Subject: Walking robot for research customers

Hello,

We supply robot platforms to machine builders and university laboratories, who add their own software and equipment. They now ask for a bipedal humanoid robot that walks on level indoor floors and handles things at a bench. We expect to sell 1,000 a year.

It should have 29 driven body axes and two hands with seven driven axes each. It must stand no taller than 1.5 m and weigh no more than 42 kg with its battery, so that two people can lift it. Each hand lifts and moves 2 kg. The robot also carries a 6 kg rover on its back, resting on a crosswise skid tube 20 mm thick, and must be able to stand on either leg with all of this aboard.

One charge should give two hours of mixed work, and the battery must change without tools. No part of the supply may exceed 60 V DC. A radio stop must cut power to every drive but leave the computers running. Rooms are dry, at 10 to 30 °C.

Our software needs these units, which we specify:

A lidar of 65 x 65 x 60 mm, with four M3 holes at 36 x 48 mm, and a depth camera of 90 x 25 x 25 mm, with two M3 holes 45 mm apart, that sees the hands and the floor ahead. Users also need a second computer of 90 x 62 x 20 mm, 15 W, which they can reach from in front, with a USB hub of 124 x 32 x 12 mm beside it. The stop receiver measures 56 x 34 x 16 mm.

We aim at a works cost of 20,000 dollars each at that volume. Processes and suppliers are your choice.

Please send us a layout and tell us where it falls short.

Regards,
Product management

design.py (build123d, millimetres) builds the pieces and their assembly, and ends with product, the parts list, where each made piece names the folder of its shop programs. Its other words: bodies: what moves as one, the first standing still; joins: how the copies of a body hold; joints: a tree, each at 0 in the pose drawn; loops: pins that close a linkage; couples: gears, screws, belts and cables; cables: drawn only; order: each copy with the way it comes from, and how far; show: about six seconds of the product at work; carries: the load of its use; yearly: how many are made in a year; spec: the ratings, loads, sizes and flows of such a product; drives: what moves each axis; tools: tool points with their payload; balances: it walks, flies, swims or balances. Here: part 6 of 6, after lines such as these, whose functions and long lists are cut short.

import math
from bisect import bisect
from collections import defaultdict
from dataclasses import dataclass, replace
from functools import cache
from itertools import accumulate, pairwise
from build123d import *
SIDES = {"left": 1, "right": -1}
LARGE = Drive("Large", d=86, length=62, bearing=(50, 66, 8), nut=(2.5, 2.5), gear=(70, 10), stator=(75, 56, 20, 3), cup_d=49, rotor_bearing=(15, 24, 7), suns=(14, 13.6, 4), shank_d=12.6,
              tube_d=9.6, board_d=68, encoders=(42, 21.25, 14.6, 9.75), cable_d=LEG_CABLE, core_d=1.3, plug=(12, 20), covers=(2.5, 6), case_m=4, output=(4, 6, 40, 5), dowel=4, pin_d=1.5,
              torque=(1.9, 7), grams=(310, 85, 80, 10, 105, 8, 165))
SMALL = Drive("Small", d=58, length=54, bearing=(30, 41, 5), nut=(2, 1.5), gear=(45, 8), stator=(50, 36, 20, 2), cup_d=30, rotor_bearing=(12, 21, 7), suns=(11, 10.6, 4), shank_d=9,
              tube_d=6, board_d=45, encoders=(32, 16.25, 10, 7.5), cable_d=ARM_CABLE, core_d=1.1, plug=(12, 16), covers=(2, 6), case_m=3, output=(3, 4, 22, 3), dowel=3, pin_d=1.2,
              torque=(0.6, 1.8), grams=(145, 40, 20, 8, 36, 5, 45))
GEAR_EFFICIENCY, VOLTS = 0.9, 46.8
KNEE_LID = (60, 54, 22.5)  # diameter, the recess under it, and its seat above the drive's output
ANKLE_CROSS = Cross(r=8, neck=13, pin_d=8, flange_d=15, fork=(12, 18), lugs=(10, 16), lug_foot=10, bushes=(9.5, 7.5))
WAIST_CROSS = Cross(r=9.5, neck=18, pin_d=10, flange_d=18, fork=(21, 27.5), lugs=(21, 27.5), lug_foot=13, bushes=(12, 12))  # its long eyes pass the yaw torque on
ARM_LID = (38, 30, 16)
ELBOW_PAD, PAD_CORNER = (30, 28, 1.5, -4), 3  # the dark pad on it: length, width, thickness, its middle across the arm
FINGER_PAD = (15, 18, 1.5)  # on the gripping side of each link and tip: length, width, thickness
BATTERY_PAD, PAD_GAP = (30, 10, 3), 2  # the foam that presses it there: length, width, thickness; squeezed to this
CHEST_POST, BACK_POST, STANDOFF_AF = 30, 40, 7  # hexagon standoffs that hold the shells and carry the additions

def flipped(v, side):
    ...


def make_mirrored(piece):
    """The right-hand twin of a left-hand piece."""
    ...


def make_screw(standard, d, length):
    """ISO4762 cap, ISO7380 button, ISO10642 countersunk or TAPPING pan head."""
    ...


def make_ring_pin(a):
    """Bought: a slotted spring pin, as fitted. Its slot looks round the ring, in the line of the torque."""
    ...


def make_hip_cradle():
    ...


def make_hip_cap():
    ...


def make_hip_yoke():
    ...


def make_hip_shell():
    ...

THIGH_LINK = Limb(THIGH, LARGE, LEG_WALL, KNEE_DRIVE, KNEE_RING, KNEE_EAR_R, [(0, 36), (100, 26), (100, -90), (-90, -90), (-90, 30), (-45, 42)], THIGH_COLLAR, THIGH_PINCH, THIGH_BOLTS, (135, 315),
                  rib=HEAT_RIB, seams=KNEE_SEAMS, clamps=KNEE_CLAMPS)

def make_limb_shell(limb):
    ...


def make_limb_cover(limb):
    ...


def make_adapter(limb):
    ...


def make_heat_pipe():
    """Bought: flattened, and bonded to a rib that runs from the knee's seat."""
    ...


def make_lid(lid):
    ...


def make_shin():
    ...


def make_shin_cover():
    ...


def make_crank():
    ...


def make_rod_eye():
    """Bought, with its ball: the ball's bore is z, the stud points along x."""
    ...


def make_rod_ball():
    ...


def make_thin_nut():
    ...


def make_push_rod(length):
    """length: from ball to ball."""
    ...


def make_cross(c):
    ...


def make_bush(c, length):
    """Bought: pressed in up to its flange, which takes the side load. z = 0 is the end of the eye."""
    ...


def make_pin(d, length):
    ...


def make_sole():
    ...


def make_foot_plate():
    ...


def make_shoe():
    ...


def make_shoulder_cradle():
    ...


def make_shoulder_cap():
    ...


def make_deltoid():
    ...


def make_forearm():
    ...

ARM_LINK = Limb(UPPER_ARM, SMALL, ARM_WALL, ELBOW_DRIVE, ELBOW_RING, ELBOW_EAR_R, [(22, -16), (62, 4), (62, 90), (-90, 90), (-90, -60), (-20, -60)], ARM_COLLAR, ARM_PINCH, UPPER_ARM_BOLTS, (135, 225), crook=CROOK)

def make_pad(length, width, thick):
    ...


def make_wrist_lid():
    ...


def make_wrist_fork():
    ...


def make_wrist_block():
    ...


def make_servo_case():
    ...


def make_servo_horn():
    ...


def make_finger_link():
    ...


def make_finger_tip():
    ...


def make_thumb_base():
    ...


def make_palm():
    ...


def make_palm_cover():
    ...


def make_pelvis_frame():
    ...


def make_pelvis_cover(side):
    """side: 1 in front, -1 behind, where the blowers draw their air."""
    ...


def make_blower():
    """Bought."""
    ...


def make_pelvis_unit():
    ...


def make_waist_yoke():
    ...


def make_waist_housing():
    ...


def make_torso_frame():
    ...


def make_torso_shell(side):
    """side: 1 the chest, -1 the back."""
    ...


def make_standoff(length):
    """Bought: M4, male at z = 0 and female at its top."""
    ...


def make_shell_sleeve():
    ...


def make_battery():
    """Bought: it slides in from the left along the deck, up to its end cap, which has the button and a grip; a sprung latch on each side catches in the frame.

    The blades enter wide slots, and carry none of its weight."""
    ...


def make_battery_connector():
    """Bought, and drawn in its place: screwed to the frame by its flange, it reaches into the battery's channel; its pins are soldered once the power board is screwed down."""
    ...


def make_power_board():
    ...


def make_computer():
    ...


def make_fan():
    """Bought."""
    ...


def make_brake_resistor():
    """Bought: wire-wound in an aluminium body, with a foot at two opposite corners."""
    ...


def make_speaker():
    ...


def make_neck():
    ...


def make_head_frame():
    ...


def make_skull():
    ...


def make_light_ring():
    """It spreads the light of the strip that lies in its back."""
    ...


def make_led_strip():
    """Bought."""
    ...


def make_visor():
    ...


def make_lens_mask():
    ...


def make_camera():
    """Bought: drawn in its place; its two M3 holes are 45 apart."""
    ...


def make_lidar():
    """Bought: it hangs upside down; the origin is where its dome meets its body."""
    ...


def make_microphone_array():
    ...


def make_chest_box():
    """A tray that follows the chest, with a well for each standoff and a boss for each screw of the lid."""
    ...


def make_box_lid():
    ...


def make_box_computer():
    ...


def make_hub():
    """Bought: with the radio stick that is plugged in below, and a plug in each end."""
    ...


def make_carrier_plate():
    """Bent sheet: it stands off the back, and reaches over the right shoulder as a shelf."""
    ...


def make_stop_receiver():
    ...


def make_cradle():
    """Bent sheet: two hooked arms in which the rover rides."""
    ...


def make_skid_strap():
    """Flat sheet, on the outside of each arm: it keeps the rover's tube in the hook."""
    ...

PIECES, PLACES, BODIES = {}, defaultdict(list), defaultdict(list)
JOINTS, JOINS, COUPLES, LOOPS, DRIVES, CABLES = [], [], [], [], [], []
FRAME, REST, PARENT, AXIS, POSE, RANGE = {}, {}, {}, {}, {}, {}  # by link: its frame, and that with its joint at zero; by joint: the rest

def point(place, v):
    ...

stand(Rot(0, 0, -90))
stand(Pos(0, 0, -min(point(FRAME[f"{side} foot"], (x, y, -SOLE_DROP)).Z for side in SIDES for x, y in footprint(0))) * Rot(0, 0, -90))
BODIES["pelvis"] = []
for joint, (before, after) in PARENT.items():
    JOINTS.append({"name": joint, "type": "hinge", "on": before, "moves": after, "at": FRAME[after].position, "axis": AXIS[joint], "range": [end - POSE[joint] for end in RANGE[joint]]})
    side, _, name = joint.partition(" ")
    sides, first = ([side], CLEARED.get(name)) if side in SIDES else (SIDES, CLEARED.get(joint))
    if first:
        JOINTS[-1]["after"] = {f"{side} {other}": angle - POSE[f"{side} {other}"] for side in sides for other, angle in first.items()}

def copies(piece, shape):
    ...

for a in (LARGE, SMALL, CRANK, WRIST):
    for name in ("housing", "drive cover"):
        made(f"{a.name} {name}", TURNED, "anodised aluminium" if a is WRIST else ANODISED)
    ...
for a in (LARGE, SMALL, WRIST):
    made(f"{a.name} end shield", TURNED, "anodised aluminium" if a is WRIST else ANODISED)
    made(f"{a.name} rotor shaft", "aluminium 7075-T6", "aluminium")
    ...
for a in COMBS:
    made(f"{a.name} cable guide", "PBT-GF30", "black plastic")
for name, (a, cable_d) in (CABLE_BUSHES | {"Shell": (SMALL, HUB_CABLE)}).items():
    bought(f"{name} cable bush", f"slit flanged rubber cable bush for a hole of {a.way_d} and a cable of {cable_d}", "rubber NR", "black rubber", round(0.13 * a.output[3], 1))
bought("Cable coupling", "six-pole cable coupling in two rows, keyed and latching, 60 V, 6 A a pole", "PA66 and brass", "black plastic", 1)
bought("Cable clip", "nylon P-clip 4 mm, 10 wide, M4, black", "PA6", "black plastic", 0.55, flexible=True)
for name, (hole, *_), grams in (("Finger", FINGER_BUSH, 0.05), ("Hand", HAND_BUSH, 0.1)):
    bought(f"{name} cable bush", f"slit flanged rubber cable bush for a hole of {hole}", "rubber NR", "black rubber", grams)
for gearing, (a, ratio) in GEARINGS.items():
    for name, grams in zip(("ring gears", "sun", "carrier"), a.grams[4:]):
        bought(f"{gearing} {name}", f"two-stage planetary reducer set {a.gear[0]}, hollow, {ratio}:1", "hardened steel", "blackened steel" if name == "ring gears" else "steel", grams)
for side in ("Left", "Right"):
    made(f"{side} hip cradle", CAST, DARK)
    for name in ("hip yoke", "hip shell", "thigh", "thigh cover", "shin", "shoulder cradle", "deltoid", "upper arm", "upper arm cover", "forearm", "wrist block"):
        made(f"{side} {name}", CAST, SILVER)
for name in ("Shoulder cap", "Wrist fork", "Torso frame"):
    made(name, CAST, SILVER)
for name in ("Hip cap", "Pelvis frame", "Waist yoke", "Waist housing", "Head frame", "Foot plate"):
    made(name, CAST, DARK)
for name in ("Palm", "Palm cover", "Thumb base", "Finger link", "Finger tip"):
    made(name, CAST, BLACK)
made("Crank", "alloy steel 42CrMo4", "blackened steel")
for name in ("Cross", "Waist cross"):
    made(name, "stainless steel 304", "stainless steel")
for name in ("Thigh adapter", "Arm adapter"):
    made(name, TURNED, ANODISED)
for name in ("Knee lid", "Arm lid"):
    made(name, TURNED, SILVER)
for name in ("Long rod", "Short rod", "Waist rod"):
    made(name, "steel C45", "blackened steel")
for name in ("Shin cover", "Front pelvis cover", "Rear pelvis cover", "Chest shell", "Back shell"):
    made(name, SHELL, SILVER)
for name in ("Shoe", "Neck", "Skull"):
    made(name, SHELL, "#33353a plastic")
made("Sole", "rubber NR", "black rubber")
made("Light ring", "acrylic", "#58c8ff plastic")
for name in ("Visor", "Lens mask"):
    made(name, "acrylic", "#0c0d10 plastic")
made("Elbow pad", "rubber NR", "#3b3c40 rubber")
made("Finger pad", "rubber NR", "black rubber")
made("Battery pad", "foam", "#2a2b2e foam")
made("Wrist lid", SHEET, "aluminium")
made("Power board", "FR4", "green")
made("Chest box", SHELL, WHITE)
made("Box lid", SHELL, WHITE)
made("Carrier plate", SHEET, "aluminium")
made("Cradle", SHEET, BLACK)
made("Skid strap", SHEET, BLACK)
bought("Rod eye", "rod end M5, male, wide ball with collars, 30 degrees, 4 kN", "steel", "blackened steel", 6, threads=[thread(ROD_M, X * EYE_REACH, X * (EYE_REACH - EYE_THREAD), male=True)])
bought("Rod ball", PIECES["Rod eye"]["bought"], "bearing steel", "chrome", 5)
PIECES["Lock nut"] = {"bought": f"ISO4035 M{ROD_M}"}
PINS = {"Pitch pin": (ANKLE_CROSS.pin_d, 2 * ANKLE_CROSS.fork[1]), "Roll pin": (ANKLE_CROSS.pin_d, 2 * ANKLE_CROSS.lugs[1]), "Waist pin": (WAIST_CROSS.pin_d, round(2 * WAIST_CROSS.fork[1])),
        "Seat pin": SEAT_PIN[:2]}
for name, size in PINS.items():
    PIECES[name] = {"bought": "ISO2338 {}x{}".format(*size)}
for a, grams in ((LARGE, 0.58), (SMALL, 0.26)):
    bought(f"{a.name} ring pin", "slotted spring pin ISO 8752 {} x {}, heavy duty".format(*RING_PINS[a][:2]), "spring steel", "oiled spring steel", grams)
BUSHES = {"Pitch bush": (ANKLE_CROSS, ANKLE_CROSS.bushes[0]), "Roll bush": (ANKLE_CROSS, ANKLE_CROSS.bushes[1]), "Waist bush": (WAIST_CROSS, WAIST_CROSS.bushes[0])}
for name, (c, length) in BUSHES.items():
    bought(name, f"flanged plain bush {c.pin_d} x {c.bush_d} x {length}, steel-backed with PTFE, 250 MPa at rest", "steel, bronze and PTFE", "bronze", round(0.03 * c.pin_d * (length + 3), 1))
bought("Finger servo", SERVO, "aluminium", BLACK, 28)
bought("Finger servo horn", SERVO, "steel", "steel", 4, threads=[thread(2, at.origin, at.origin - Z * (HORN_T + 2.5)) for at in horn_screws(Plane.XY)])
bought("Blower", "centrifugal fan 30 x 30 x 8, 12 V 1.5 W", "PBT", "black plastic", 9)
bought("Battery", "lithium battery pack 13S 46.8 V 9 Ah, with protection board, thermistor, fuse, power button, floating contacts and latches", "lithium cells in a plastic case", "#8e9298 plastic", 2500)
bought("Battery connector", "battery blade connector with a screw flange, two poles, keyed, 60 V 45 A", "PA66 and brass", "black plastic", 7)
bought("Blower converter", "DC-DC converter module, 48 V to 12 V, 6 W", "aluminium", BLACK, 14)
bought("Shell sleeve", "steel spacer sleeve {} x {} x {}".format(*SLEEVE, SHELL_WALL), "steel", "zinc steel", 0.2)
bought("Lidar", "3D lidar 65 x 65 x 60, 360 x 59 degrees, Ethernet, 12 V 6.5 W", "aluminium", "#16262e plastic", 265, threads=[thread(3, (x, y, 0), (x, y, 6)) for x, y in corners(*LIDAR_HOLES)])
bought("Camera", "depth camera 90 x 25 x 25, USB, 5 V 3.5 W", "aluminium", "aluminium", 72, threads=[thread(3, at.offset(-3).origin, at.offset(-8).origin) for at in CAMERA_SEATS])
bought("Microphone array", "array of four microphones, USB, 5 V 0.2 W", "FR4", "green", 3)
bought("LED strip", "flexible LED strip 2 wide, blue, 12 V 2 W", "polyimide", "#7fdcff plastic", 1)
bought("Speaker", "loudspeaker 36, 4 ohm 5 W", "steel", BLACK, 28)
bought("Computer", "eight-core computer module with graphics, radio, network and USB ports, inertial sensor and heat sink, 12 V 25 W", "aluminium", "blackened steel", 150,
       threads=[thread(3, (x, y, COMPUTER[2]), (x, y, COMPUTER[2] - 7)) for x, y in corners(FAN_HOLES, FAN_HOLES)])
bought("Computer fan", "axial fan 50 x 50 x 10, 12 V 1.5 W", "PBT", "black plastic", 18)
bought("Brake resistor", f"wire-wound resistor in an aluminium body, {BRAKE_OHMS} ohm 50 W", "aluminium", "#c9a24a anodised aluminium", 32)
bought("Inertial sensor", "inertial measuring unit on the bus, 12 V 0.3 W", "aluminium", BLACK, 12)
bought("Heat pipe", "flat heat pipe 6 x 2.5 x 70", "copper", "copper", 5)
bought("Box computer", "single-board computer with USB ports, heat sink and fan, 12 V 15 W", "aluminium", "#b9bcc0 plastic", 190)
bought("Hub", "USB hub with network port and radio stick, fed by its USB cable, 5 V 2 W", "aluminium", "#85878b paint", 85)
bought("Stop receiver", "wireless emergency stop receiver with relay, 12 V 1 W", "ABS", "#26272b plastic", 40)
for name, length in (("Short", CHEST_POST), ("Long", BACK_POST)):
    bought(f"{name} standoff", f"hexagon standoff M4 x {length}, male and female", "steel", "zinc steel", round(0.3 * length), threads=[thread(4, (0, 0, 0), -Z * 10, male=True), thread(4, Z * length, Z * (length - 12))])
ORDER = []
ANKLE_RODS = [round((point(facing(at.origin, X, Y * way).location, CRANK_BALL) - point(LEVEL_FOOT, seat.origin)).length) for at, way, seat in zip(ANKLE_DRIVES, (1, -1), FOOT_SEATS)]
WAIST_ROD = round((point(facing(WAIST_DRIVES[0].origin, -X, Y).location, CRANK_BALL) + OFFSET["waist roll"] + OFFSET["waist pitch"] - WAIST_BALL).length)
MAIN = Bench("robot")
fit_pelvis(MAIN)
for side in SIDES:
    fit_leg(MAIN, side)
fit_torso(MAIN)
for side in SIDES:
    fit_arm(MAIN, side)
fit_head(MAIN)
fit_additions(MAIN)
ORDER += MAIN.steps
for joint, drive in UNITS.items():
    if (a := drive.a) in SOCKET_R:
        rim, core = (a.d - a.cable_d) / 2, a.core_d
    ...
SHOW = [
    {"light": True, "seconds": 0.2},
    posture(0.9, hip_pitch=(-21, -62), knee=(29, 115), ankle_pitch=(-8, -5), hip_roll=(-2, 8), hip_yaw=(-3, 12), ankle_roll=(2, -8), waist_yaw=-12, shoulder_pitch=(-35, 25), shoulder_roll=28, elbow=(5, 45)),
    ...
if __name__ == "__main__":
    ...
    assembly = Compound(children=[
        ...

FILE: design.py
        *copies("Right hip cradle", make_mirrored(make_hip_cradle())),  # Right hip cradle
        *copies("Right hip yoke", make_mirrored(make_hip_yoke())),  # Right hip yoke
        *copies("Right hip shell", make_mirrored(make_hip_shell())),  # Right hip shell
        *copies("Right thigh", make_mirrored(make_limb_shell(THIGH_LINK))),  # Right thigh
        *copies("Right thigh cover", make_mirrored(make_limb_cover(THIGH_LINK))),  # Right thigh cover
        *copies("Right shin", make_mirrored(make_shin())),  # Right shin
        *copies("Right shoulder cradle", make_mirrored(make_shoulder_cradle())),  # Right shoulder cradle
        *copies("Right deltoid", make_mirrored(make_deltoid())),  # Right deltoid
        *copies("Right upper arm", make_mirrored(make_limb_shell(ARM_LINK))),  # Right upper arm
        *copies("Right upper arm cover", make_mirrored(make_limb_cover(ARM_LINK))),  # Right upper arm cover
        *copies("Right forearm", make_mirrored(make_forearm())),  # Right forearm
        *copies("Right wrist block", make_mirrored(make_wrist_block())),  # Right wrist block
        *copies("Shoulder cap", make_shoulder_cap()),  # Shoulder cap
        *copies("Wrist fork", make_wrist_fork()),  # Wrist fork
        *copies("Torso frame", make_torso_frame()),  # Torso frame
        *copies("Hip cap", make_hip_cap()),  # Hip cap
        *copies("Pelvis frame", make_pelvis_frame()),  # Pelvis frame
        *copies("Waist yoke", make_waist_yoke()),  # Waist yoke
        *copies("Waist housing", make_waist_housing()),  # Waist housing
        *copies("Head frame", make_head_frame()),  # Head frame
        *copies("Foot plate", make_foot_plate()),  # Foot plate
        *copies("Palm", make_palm()),  # Palm
        *copies("Palm cover", make_palm_cover()),  # Palm cover
        *copies("Thumb base", make_thumb_base()),  # Thumb base
        *copies("Finger link", make_finger_link()),  # Finger link
        *copies("Finger tip", make_finger_tip()),  # Finger tip
        *copies("Crank", make_crank()),  # Crank
        *copies("Cross", make_cross(ANKLE_CROSS)),  # Cross
        *copies("Waist cross", make_cross(WAIST_CROSS)),  # Waist cross
        *copies("Thigh adapter", make_adapter(THIGH_LINK)),  # Thigh adapter
        *copies("Arm adapter", make_adapter(ARM_LINK)),  # Arm adapter
        *copies("Knee lid", make_lid(KNEE_LID)),  # Knee lid
        *copies("Arm lid", make_lid(ARM_LID)),  # Arm lid
        *copies("Long rod", make_push_rod(ANKLE_RODS[0])),  # Long rod
        *copies("Short rod", make_push_rod(ANKLE_RODS[1])),  # Short rod
        *copies("Waist rod", make_push_rod(WAIST_ROD)),  # Waist rod
        *copies("Shin cover", make_shin_cover()),  # Shin cover
        *copies("Front pelvis cover", make_pelvis_cover(1)),  # Front pelvis cover
        *copies("Rear pelvis cover", make_pelvis_cover(-1)),  # Rear pelvis cover
        *copies("Chest shell", make_torso_shell(1)),  # Chest shell
        *copies("Back shell", make_torso_shell(-1)),  # Back shell
        *copies("Shoe", make_shoe()),  # Shoe
        *copies("Neck", make_neck()),  # Neck
        *copies("Skull", make_skull()),  # Skull
        *copies("Sole", make_sole()),  # Sole
        *copies("Light ring", make_light_ring()),  # Light ring
        *copies("Visor", make_visor()),  # Visor
        *copies("Lens mask", make_lens_mask()),  # Lens mask
        *copies("Elbow pad", make_pad(*ELBOW_PAD[:3])),  # Elbow pad
        *copies("Finger pad", make_pad(*FINGER_PAD)),  # Finger pad
        *copies("Battery pad", make_pad(*BATTERY_PAD)),  # Battery pad
        *copies("Wrist lid", make_wrist_lid()),  # Wrist lid
        *copies("Power board", make_power_board()),  # Power board
        *copies("Chest box", make_chest_box()),  # Chest box
        *copies("Box lid", make_box_lid()),  # Box lid
        *copies("Carrier plate", make_carrier_plate()),  # Carrier plate
        *copies("Cradle", make_cradle()),  # Cradle
        *copies("Skid strap", make_skid_strap()),  # Skid strap
        *copies("Rod eye", make_rod_eye()),  # Rod eye
        *copies("Rod ball", make_rod_ball()),  # Rod ball
        *copies("Lock nut", make_thin_nut()),  # Lock nut
        *copies("Pitch pin", make_pin(*PINS["Pitch pin"])),  # Pitch pin
        *copies("Roll pin", make_pin(*PINS["Roll pin"])),  # Roll pin
        *copies("Waist pin", make_pin(*PINS["Waist pin"])),  # Waist pin
        *copies("Large ring pin", make_ring_pin(LARGE)),  # Large ring pin
        *copies("Small ring pin", make_ring_pin(SMALL)),  # Small ring pin
        *copies("Seat pin", make_pin(*PINS["Seat pin"])),  # Seat pin
        *copies("Pitch bush", make_bush(*BUSHES["Pitch bush"])),  # Pitch bush
        *copies("Roll bush", make_bush(*BUSHES["Roll bush"])),  # Roll bush
        *copies("Waist bush", make_bush(*BUSHES["Waist bush"])),  # Waist bush
        *copies("Finger servo", make_servo_case()),  # Finger servo
        *copies("Finger servo horn", make_servo_horn()),  # Finger servo horn
        *copies("Blower", make_blower()),  # Blower
        *copies("Battery", make_battery()),  # Battery
        *copies("Battery connector", make_battery_connector()),  # Battery connector
        *copies("Blower converter", make_pelvis_unit()),  # Blower converter
        *copies("Shell sleeve", make_shell_sleeve()),  # Shell sleeve
        *copies("Lidar", make_lidar()),  # Lidar
        *copies("Camera", make_camera()),  # Camera
        *copies("Microphone array", make_microphone_array()),  # Microphone array
        *copies("LED strip", make_led_strip()),  # LED strip
        *copies("Speaker", make_speaker()),  # Speaker
        *copies("Computer", make_computer()),  # Computer
        *copies("Computer fan", make_fan()),  # Computer fan
        *copies("Brake resistor", make_brake_resistor()),  # Brake resistor
        *copies("Inertial sensor", make_pelvis_unit()),  # Inertial sensor
        *copies("Heat pipe", make_heat_pipe()),  # Heat pipe
        *copies("Box computer", make_box_computer()),  # Box computer
        *copies("Hub", make_hub()),  # Hub
        *copies("Stop receiver", make_stop_receiver()),  # Stop receiver
        *copies("Short standoff", make_standoff(CHEST_POST)),  # Short standoff
        *copies("Long standoff", make_standoff(BACK_POST)),  # Long standoff
        *copies("Cap screw M2x5", make_screw("ISO4762", 2, 5)),  # Cap screw M2x5
        *copies("Cap screw M2.5x10", make_screw("ISO4762", 2.5, 10)),  # Cap screw M2.5x10
        *copies("Cap screw M4x20", make_screw("ISO4762", 4, 20)),  # Cap screw M4x20
        *copies("Cap screw M3x20", make_screw("ISO4762", 3, 20)),  # Cap screw M3x20
        *copies("Countersunk screw M4x10", make_screw("ISO10642", 4, 10)),  # Countersunk screw M4x10
        *copies("Cap screw M2x12", make_screw("ISO4762", 2, 12)),  # Cap screw M2x12
        *copies("Cap screw M2x6", make_screw("ISO4762", 2, 6)),  # Cap screw M2x6
        *copies("Cap screw M3x8", make_screw("ISO4762", 3, 8)),  # Cap screw M3x8
        *copies("Cap screw M4x12", make_screw("ISO4762", 4, 12)),  # Cap screw M4x12
        *copies("Countersunk screw M4x20", make_screw("ISO10642", 4, 20)),  # Countersunk screw M4x20
        *copies("Countersunk screw M4x12", make_screw("ISO10642", 4, 12)),  # Countersunk screw M4x12
        *copies("Cap screw M3x10", make_screw("ISO4762", 3, 10)),  # Cap screw M3x10
        *copies("Tapping screw 2.9x32", make_screw("TAPPING", 2.9, 32)),  # Tapping screw 2.9x32
        *copies("Tapping screw 2.9x13", make_screw("TAPPING", 2.9, 13)),  # Tapping screw 2.9x13
        *copies("Cap screw M2x10", make_screw("ISO4762", 2, 10)),  # Cap screw M2x10
        *copies("Countersunk screw M3x10", make_screw("ISO10642", 3, 10)),  # Countersunk screw M3x10
        *copies("Cap screw M5x16", make_screw("ISO4762", 5, 16)),  # Cap screw M5x16
        *copies("Cap screw M5x20", make_screw("ISO4762", 5, 20)),  # Cap screw M5x20
        *copies("Cap screw M5x25", make_screw("ISO4762", 5, 25)),  # Cap screw M5x25
        *copies("Tapping screw 2.9x22", make_screw("TAPPING", 2.9, 22)),  # Tapping screw 2.9x22
        *copies("Countersunk screw M3x8", make_screw("ISO10642", 3, 8)),  # Countersunk screw M3x8
        *copies("Cap screw M4x16", make_screw("ISO4762", 4, 16)),  # Cap screw M4x16
        *copies("Cap screw M3x16", make_screw("ISO4762", 3, 16)),  # Cap screw M3x16
        *copies("Cap screw M3x6", make_screw("ISO4762", 3, 6)),  # Cap screw M3x6
        *copies("Countersunk screw M3x6", make_screw("ISO10642", 3, 6)),  # Countersunk screw M3x6
        *copies("Cap screw M2x4", make_screw("ISO4762", 2, 4)),  # Cap screw M2x4
        *copies("Cap screw M2.5x8", make_screw("ISO4762", 2.5, 8)),  # Cap screw M2.5x8
        *copies("Countersunk screw M3x16", make_screw("ISO10642", 3, 16)),  # Countersunk screw M3x16
        *copies("Cap screw M2x8", make_screw("ISO4762", 2, 8)),  # Cap screw M2x8
        *copies("Button screw M4x12", make_screw("ISO7380", 4, 12)),  # Button screw M4x12
        *copies("Cap screw M3x12", make_screw("ISO4762", 3, 12)),  # Cap screw M3x12
        *copies("Button screw M3x8", make_screw("ISO7380", 3, 8)),  # Button screw M3x8
        *copies("Tapping screw 2.9x38", make_screw("TAPPING", 2.9, 38)),  # Tapping screw 2.9x38
        *copies("Tapping screw 2.9x9.5", make_screw("TAPPING", 2.9, 9.5)),  # Tapping screw 2.9x9.5
        *copies("Tapping screw 2.9x16", make_screw("TAPPING", 2.9, 16)),  # Tapping screw 2.9x16
    ])

product = {
    "name": "Bipedal humanoid robot",
    "yearly": 1000,
    "pieces": PIECES,
    "bodies": dict(BODIES),
    "joins": JOINS,
    "joints": JOINTS,
    "couples": COUPLES,
    "loops": LOOPS,
    "drives": DRIVES,
    "balances": True,
    "tools": [{"on": f"Palm-{k}", "at": point(FRAME[f"{side} hand"], flipped(Vector(105, -25, 0), side)), "payload_kg": 2} for k, side in enumerate(SIDES, 1)],
    "carries": [{"on": ["Cradle-1"], "newtons": 60}],
    "spec": {"grams": 37500, "volts": VOLTS, "run_hours": 2},
    # 46.8 V rail: battery (13S, 9 Ah, with its own protection and button) -> blade connector -> power board: 40 A fuse, bus switch with soft start, clamp,
    #   and a chopper that feeds the brake resistor from 57.7 V, when the battery takes no charge.
    #   Six branches carry supply and RS-485 bus, each behind its own fuse: each leg (1.5 mm2 a pole, 20 A; the left one feeds the waist yaw too; 1 mm2 on to the lower ankle drive),
    #   each waist crank and each arm (0.7 mm2, 10 A; 0.35 mm2 on to the wrist). The controller keeps a branch to its fuse's rating, and to twice that for a second.
    #   At the fuse's rating the cores warm by 45 K in a leg and 30 K in an arm, and by 75 K at most in those last lengths. Each wrist board has a fuse of 3 A for itself and for what hangs on it.
    #   Its inlet has five poles, one of them empty, and its outlet four, so that the live plug can't go in behind that fuse.
    #   A drive comes off the bench with its outgoing cable in its tube. That cable's plug passes the next link, and goes into the next drive before this slides into its seat.
    #   The shoulder yaw and wrist roll drives lie in blind seats: each goes in with a pigtail in its socket, whose coupling is then bonded into the link's cable way.
    #   The cable of the drive before is plugged into that coupling under the lid, once the link is on its output.
    #   Every drive has its own board: six-switch inverter for its motor, one chip for the rotor's encoder ring, one for the output's. No brakes.
    #   When its power goes, a capacitor on the board keeps the inverter's three lower switches closed, which shorts the motor's windings.
    #   Phase current, rated and peak, r.m.s.: large 15 and 56 A, small 6.2 and 19 A, wrist 0.8 and 2.3 A.
    #   Each hand hangs on its wrist yaw board. Each of its seven servos has supply and bus, by four-core cords from a splice in the palm; a tip's cord goes on from its root servo.
    #   The waist yaw board also feeds the pelvis's own 12 V converter, 0.5 A -> both blowers and the inertial sensor, which has its own cord to the bus.
    # 12 V rails: two converters of 5 A on the power board. One gives 3.7 A to the computer (cable 3), and from it to its fan, to the lidar (cable 4, with Ethernet) and to the light (cable 2);
    #   its amplifier feeds the speaker by way of the power board. The other gives 1.5 A at the box socket, to the box computer (cable 3) and the stop receiver (light cable).
    # 5 V: the computers' USB ports. The robot's feeds the camera (cable 3.5, 0.7 A) and the microphones (cable 2.5), and the box computer's the hub (0.4 A), each with its data.
    #   The hub's network cable joins the box computer to the robot's.
    # Stop: the receiver's relay closes a loop (two cores of the light cable, straight to the box socket) that enables the bus switch; open, it cuts all drives, and the robot sinks down.
    "cables": CABLES,
    "order": ORDER,
    "show": SHOW,
}
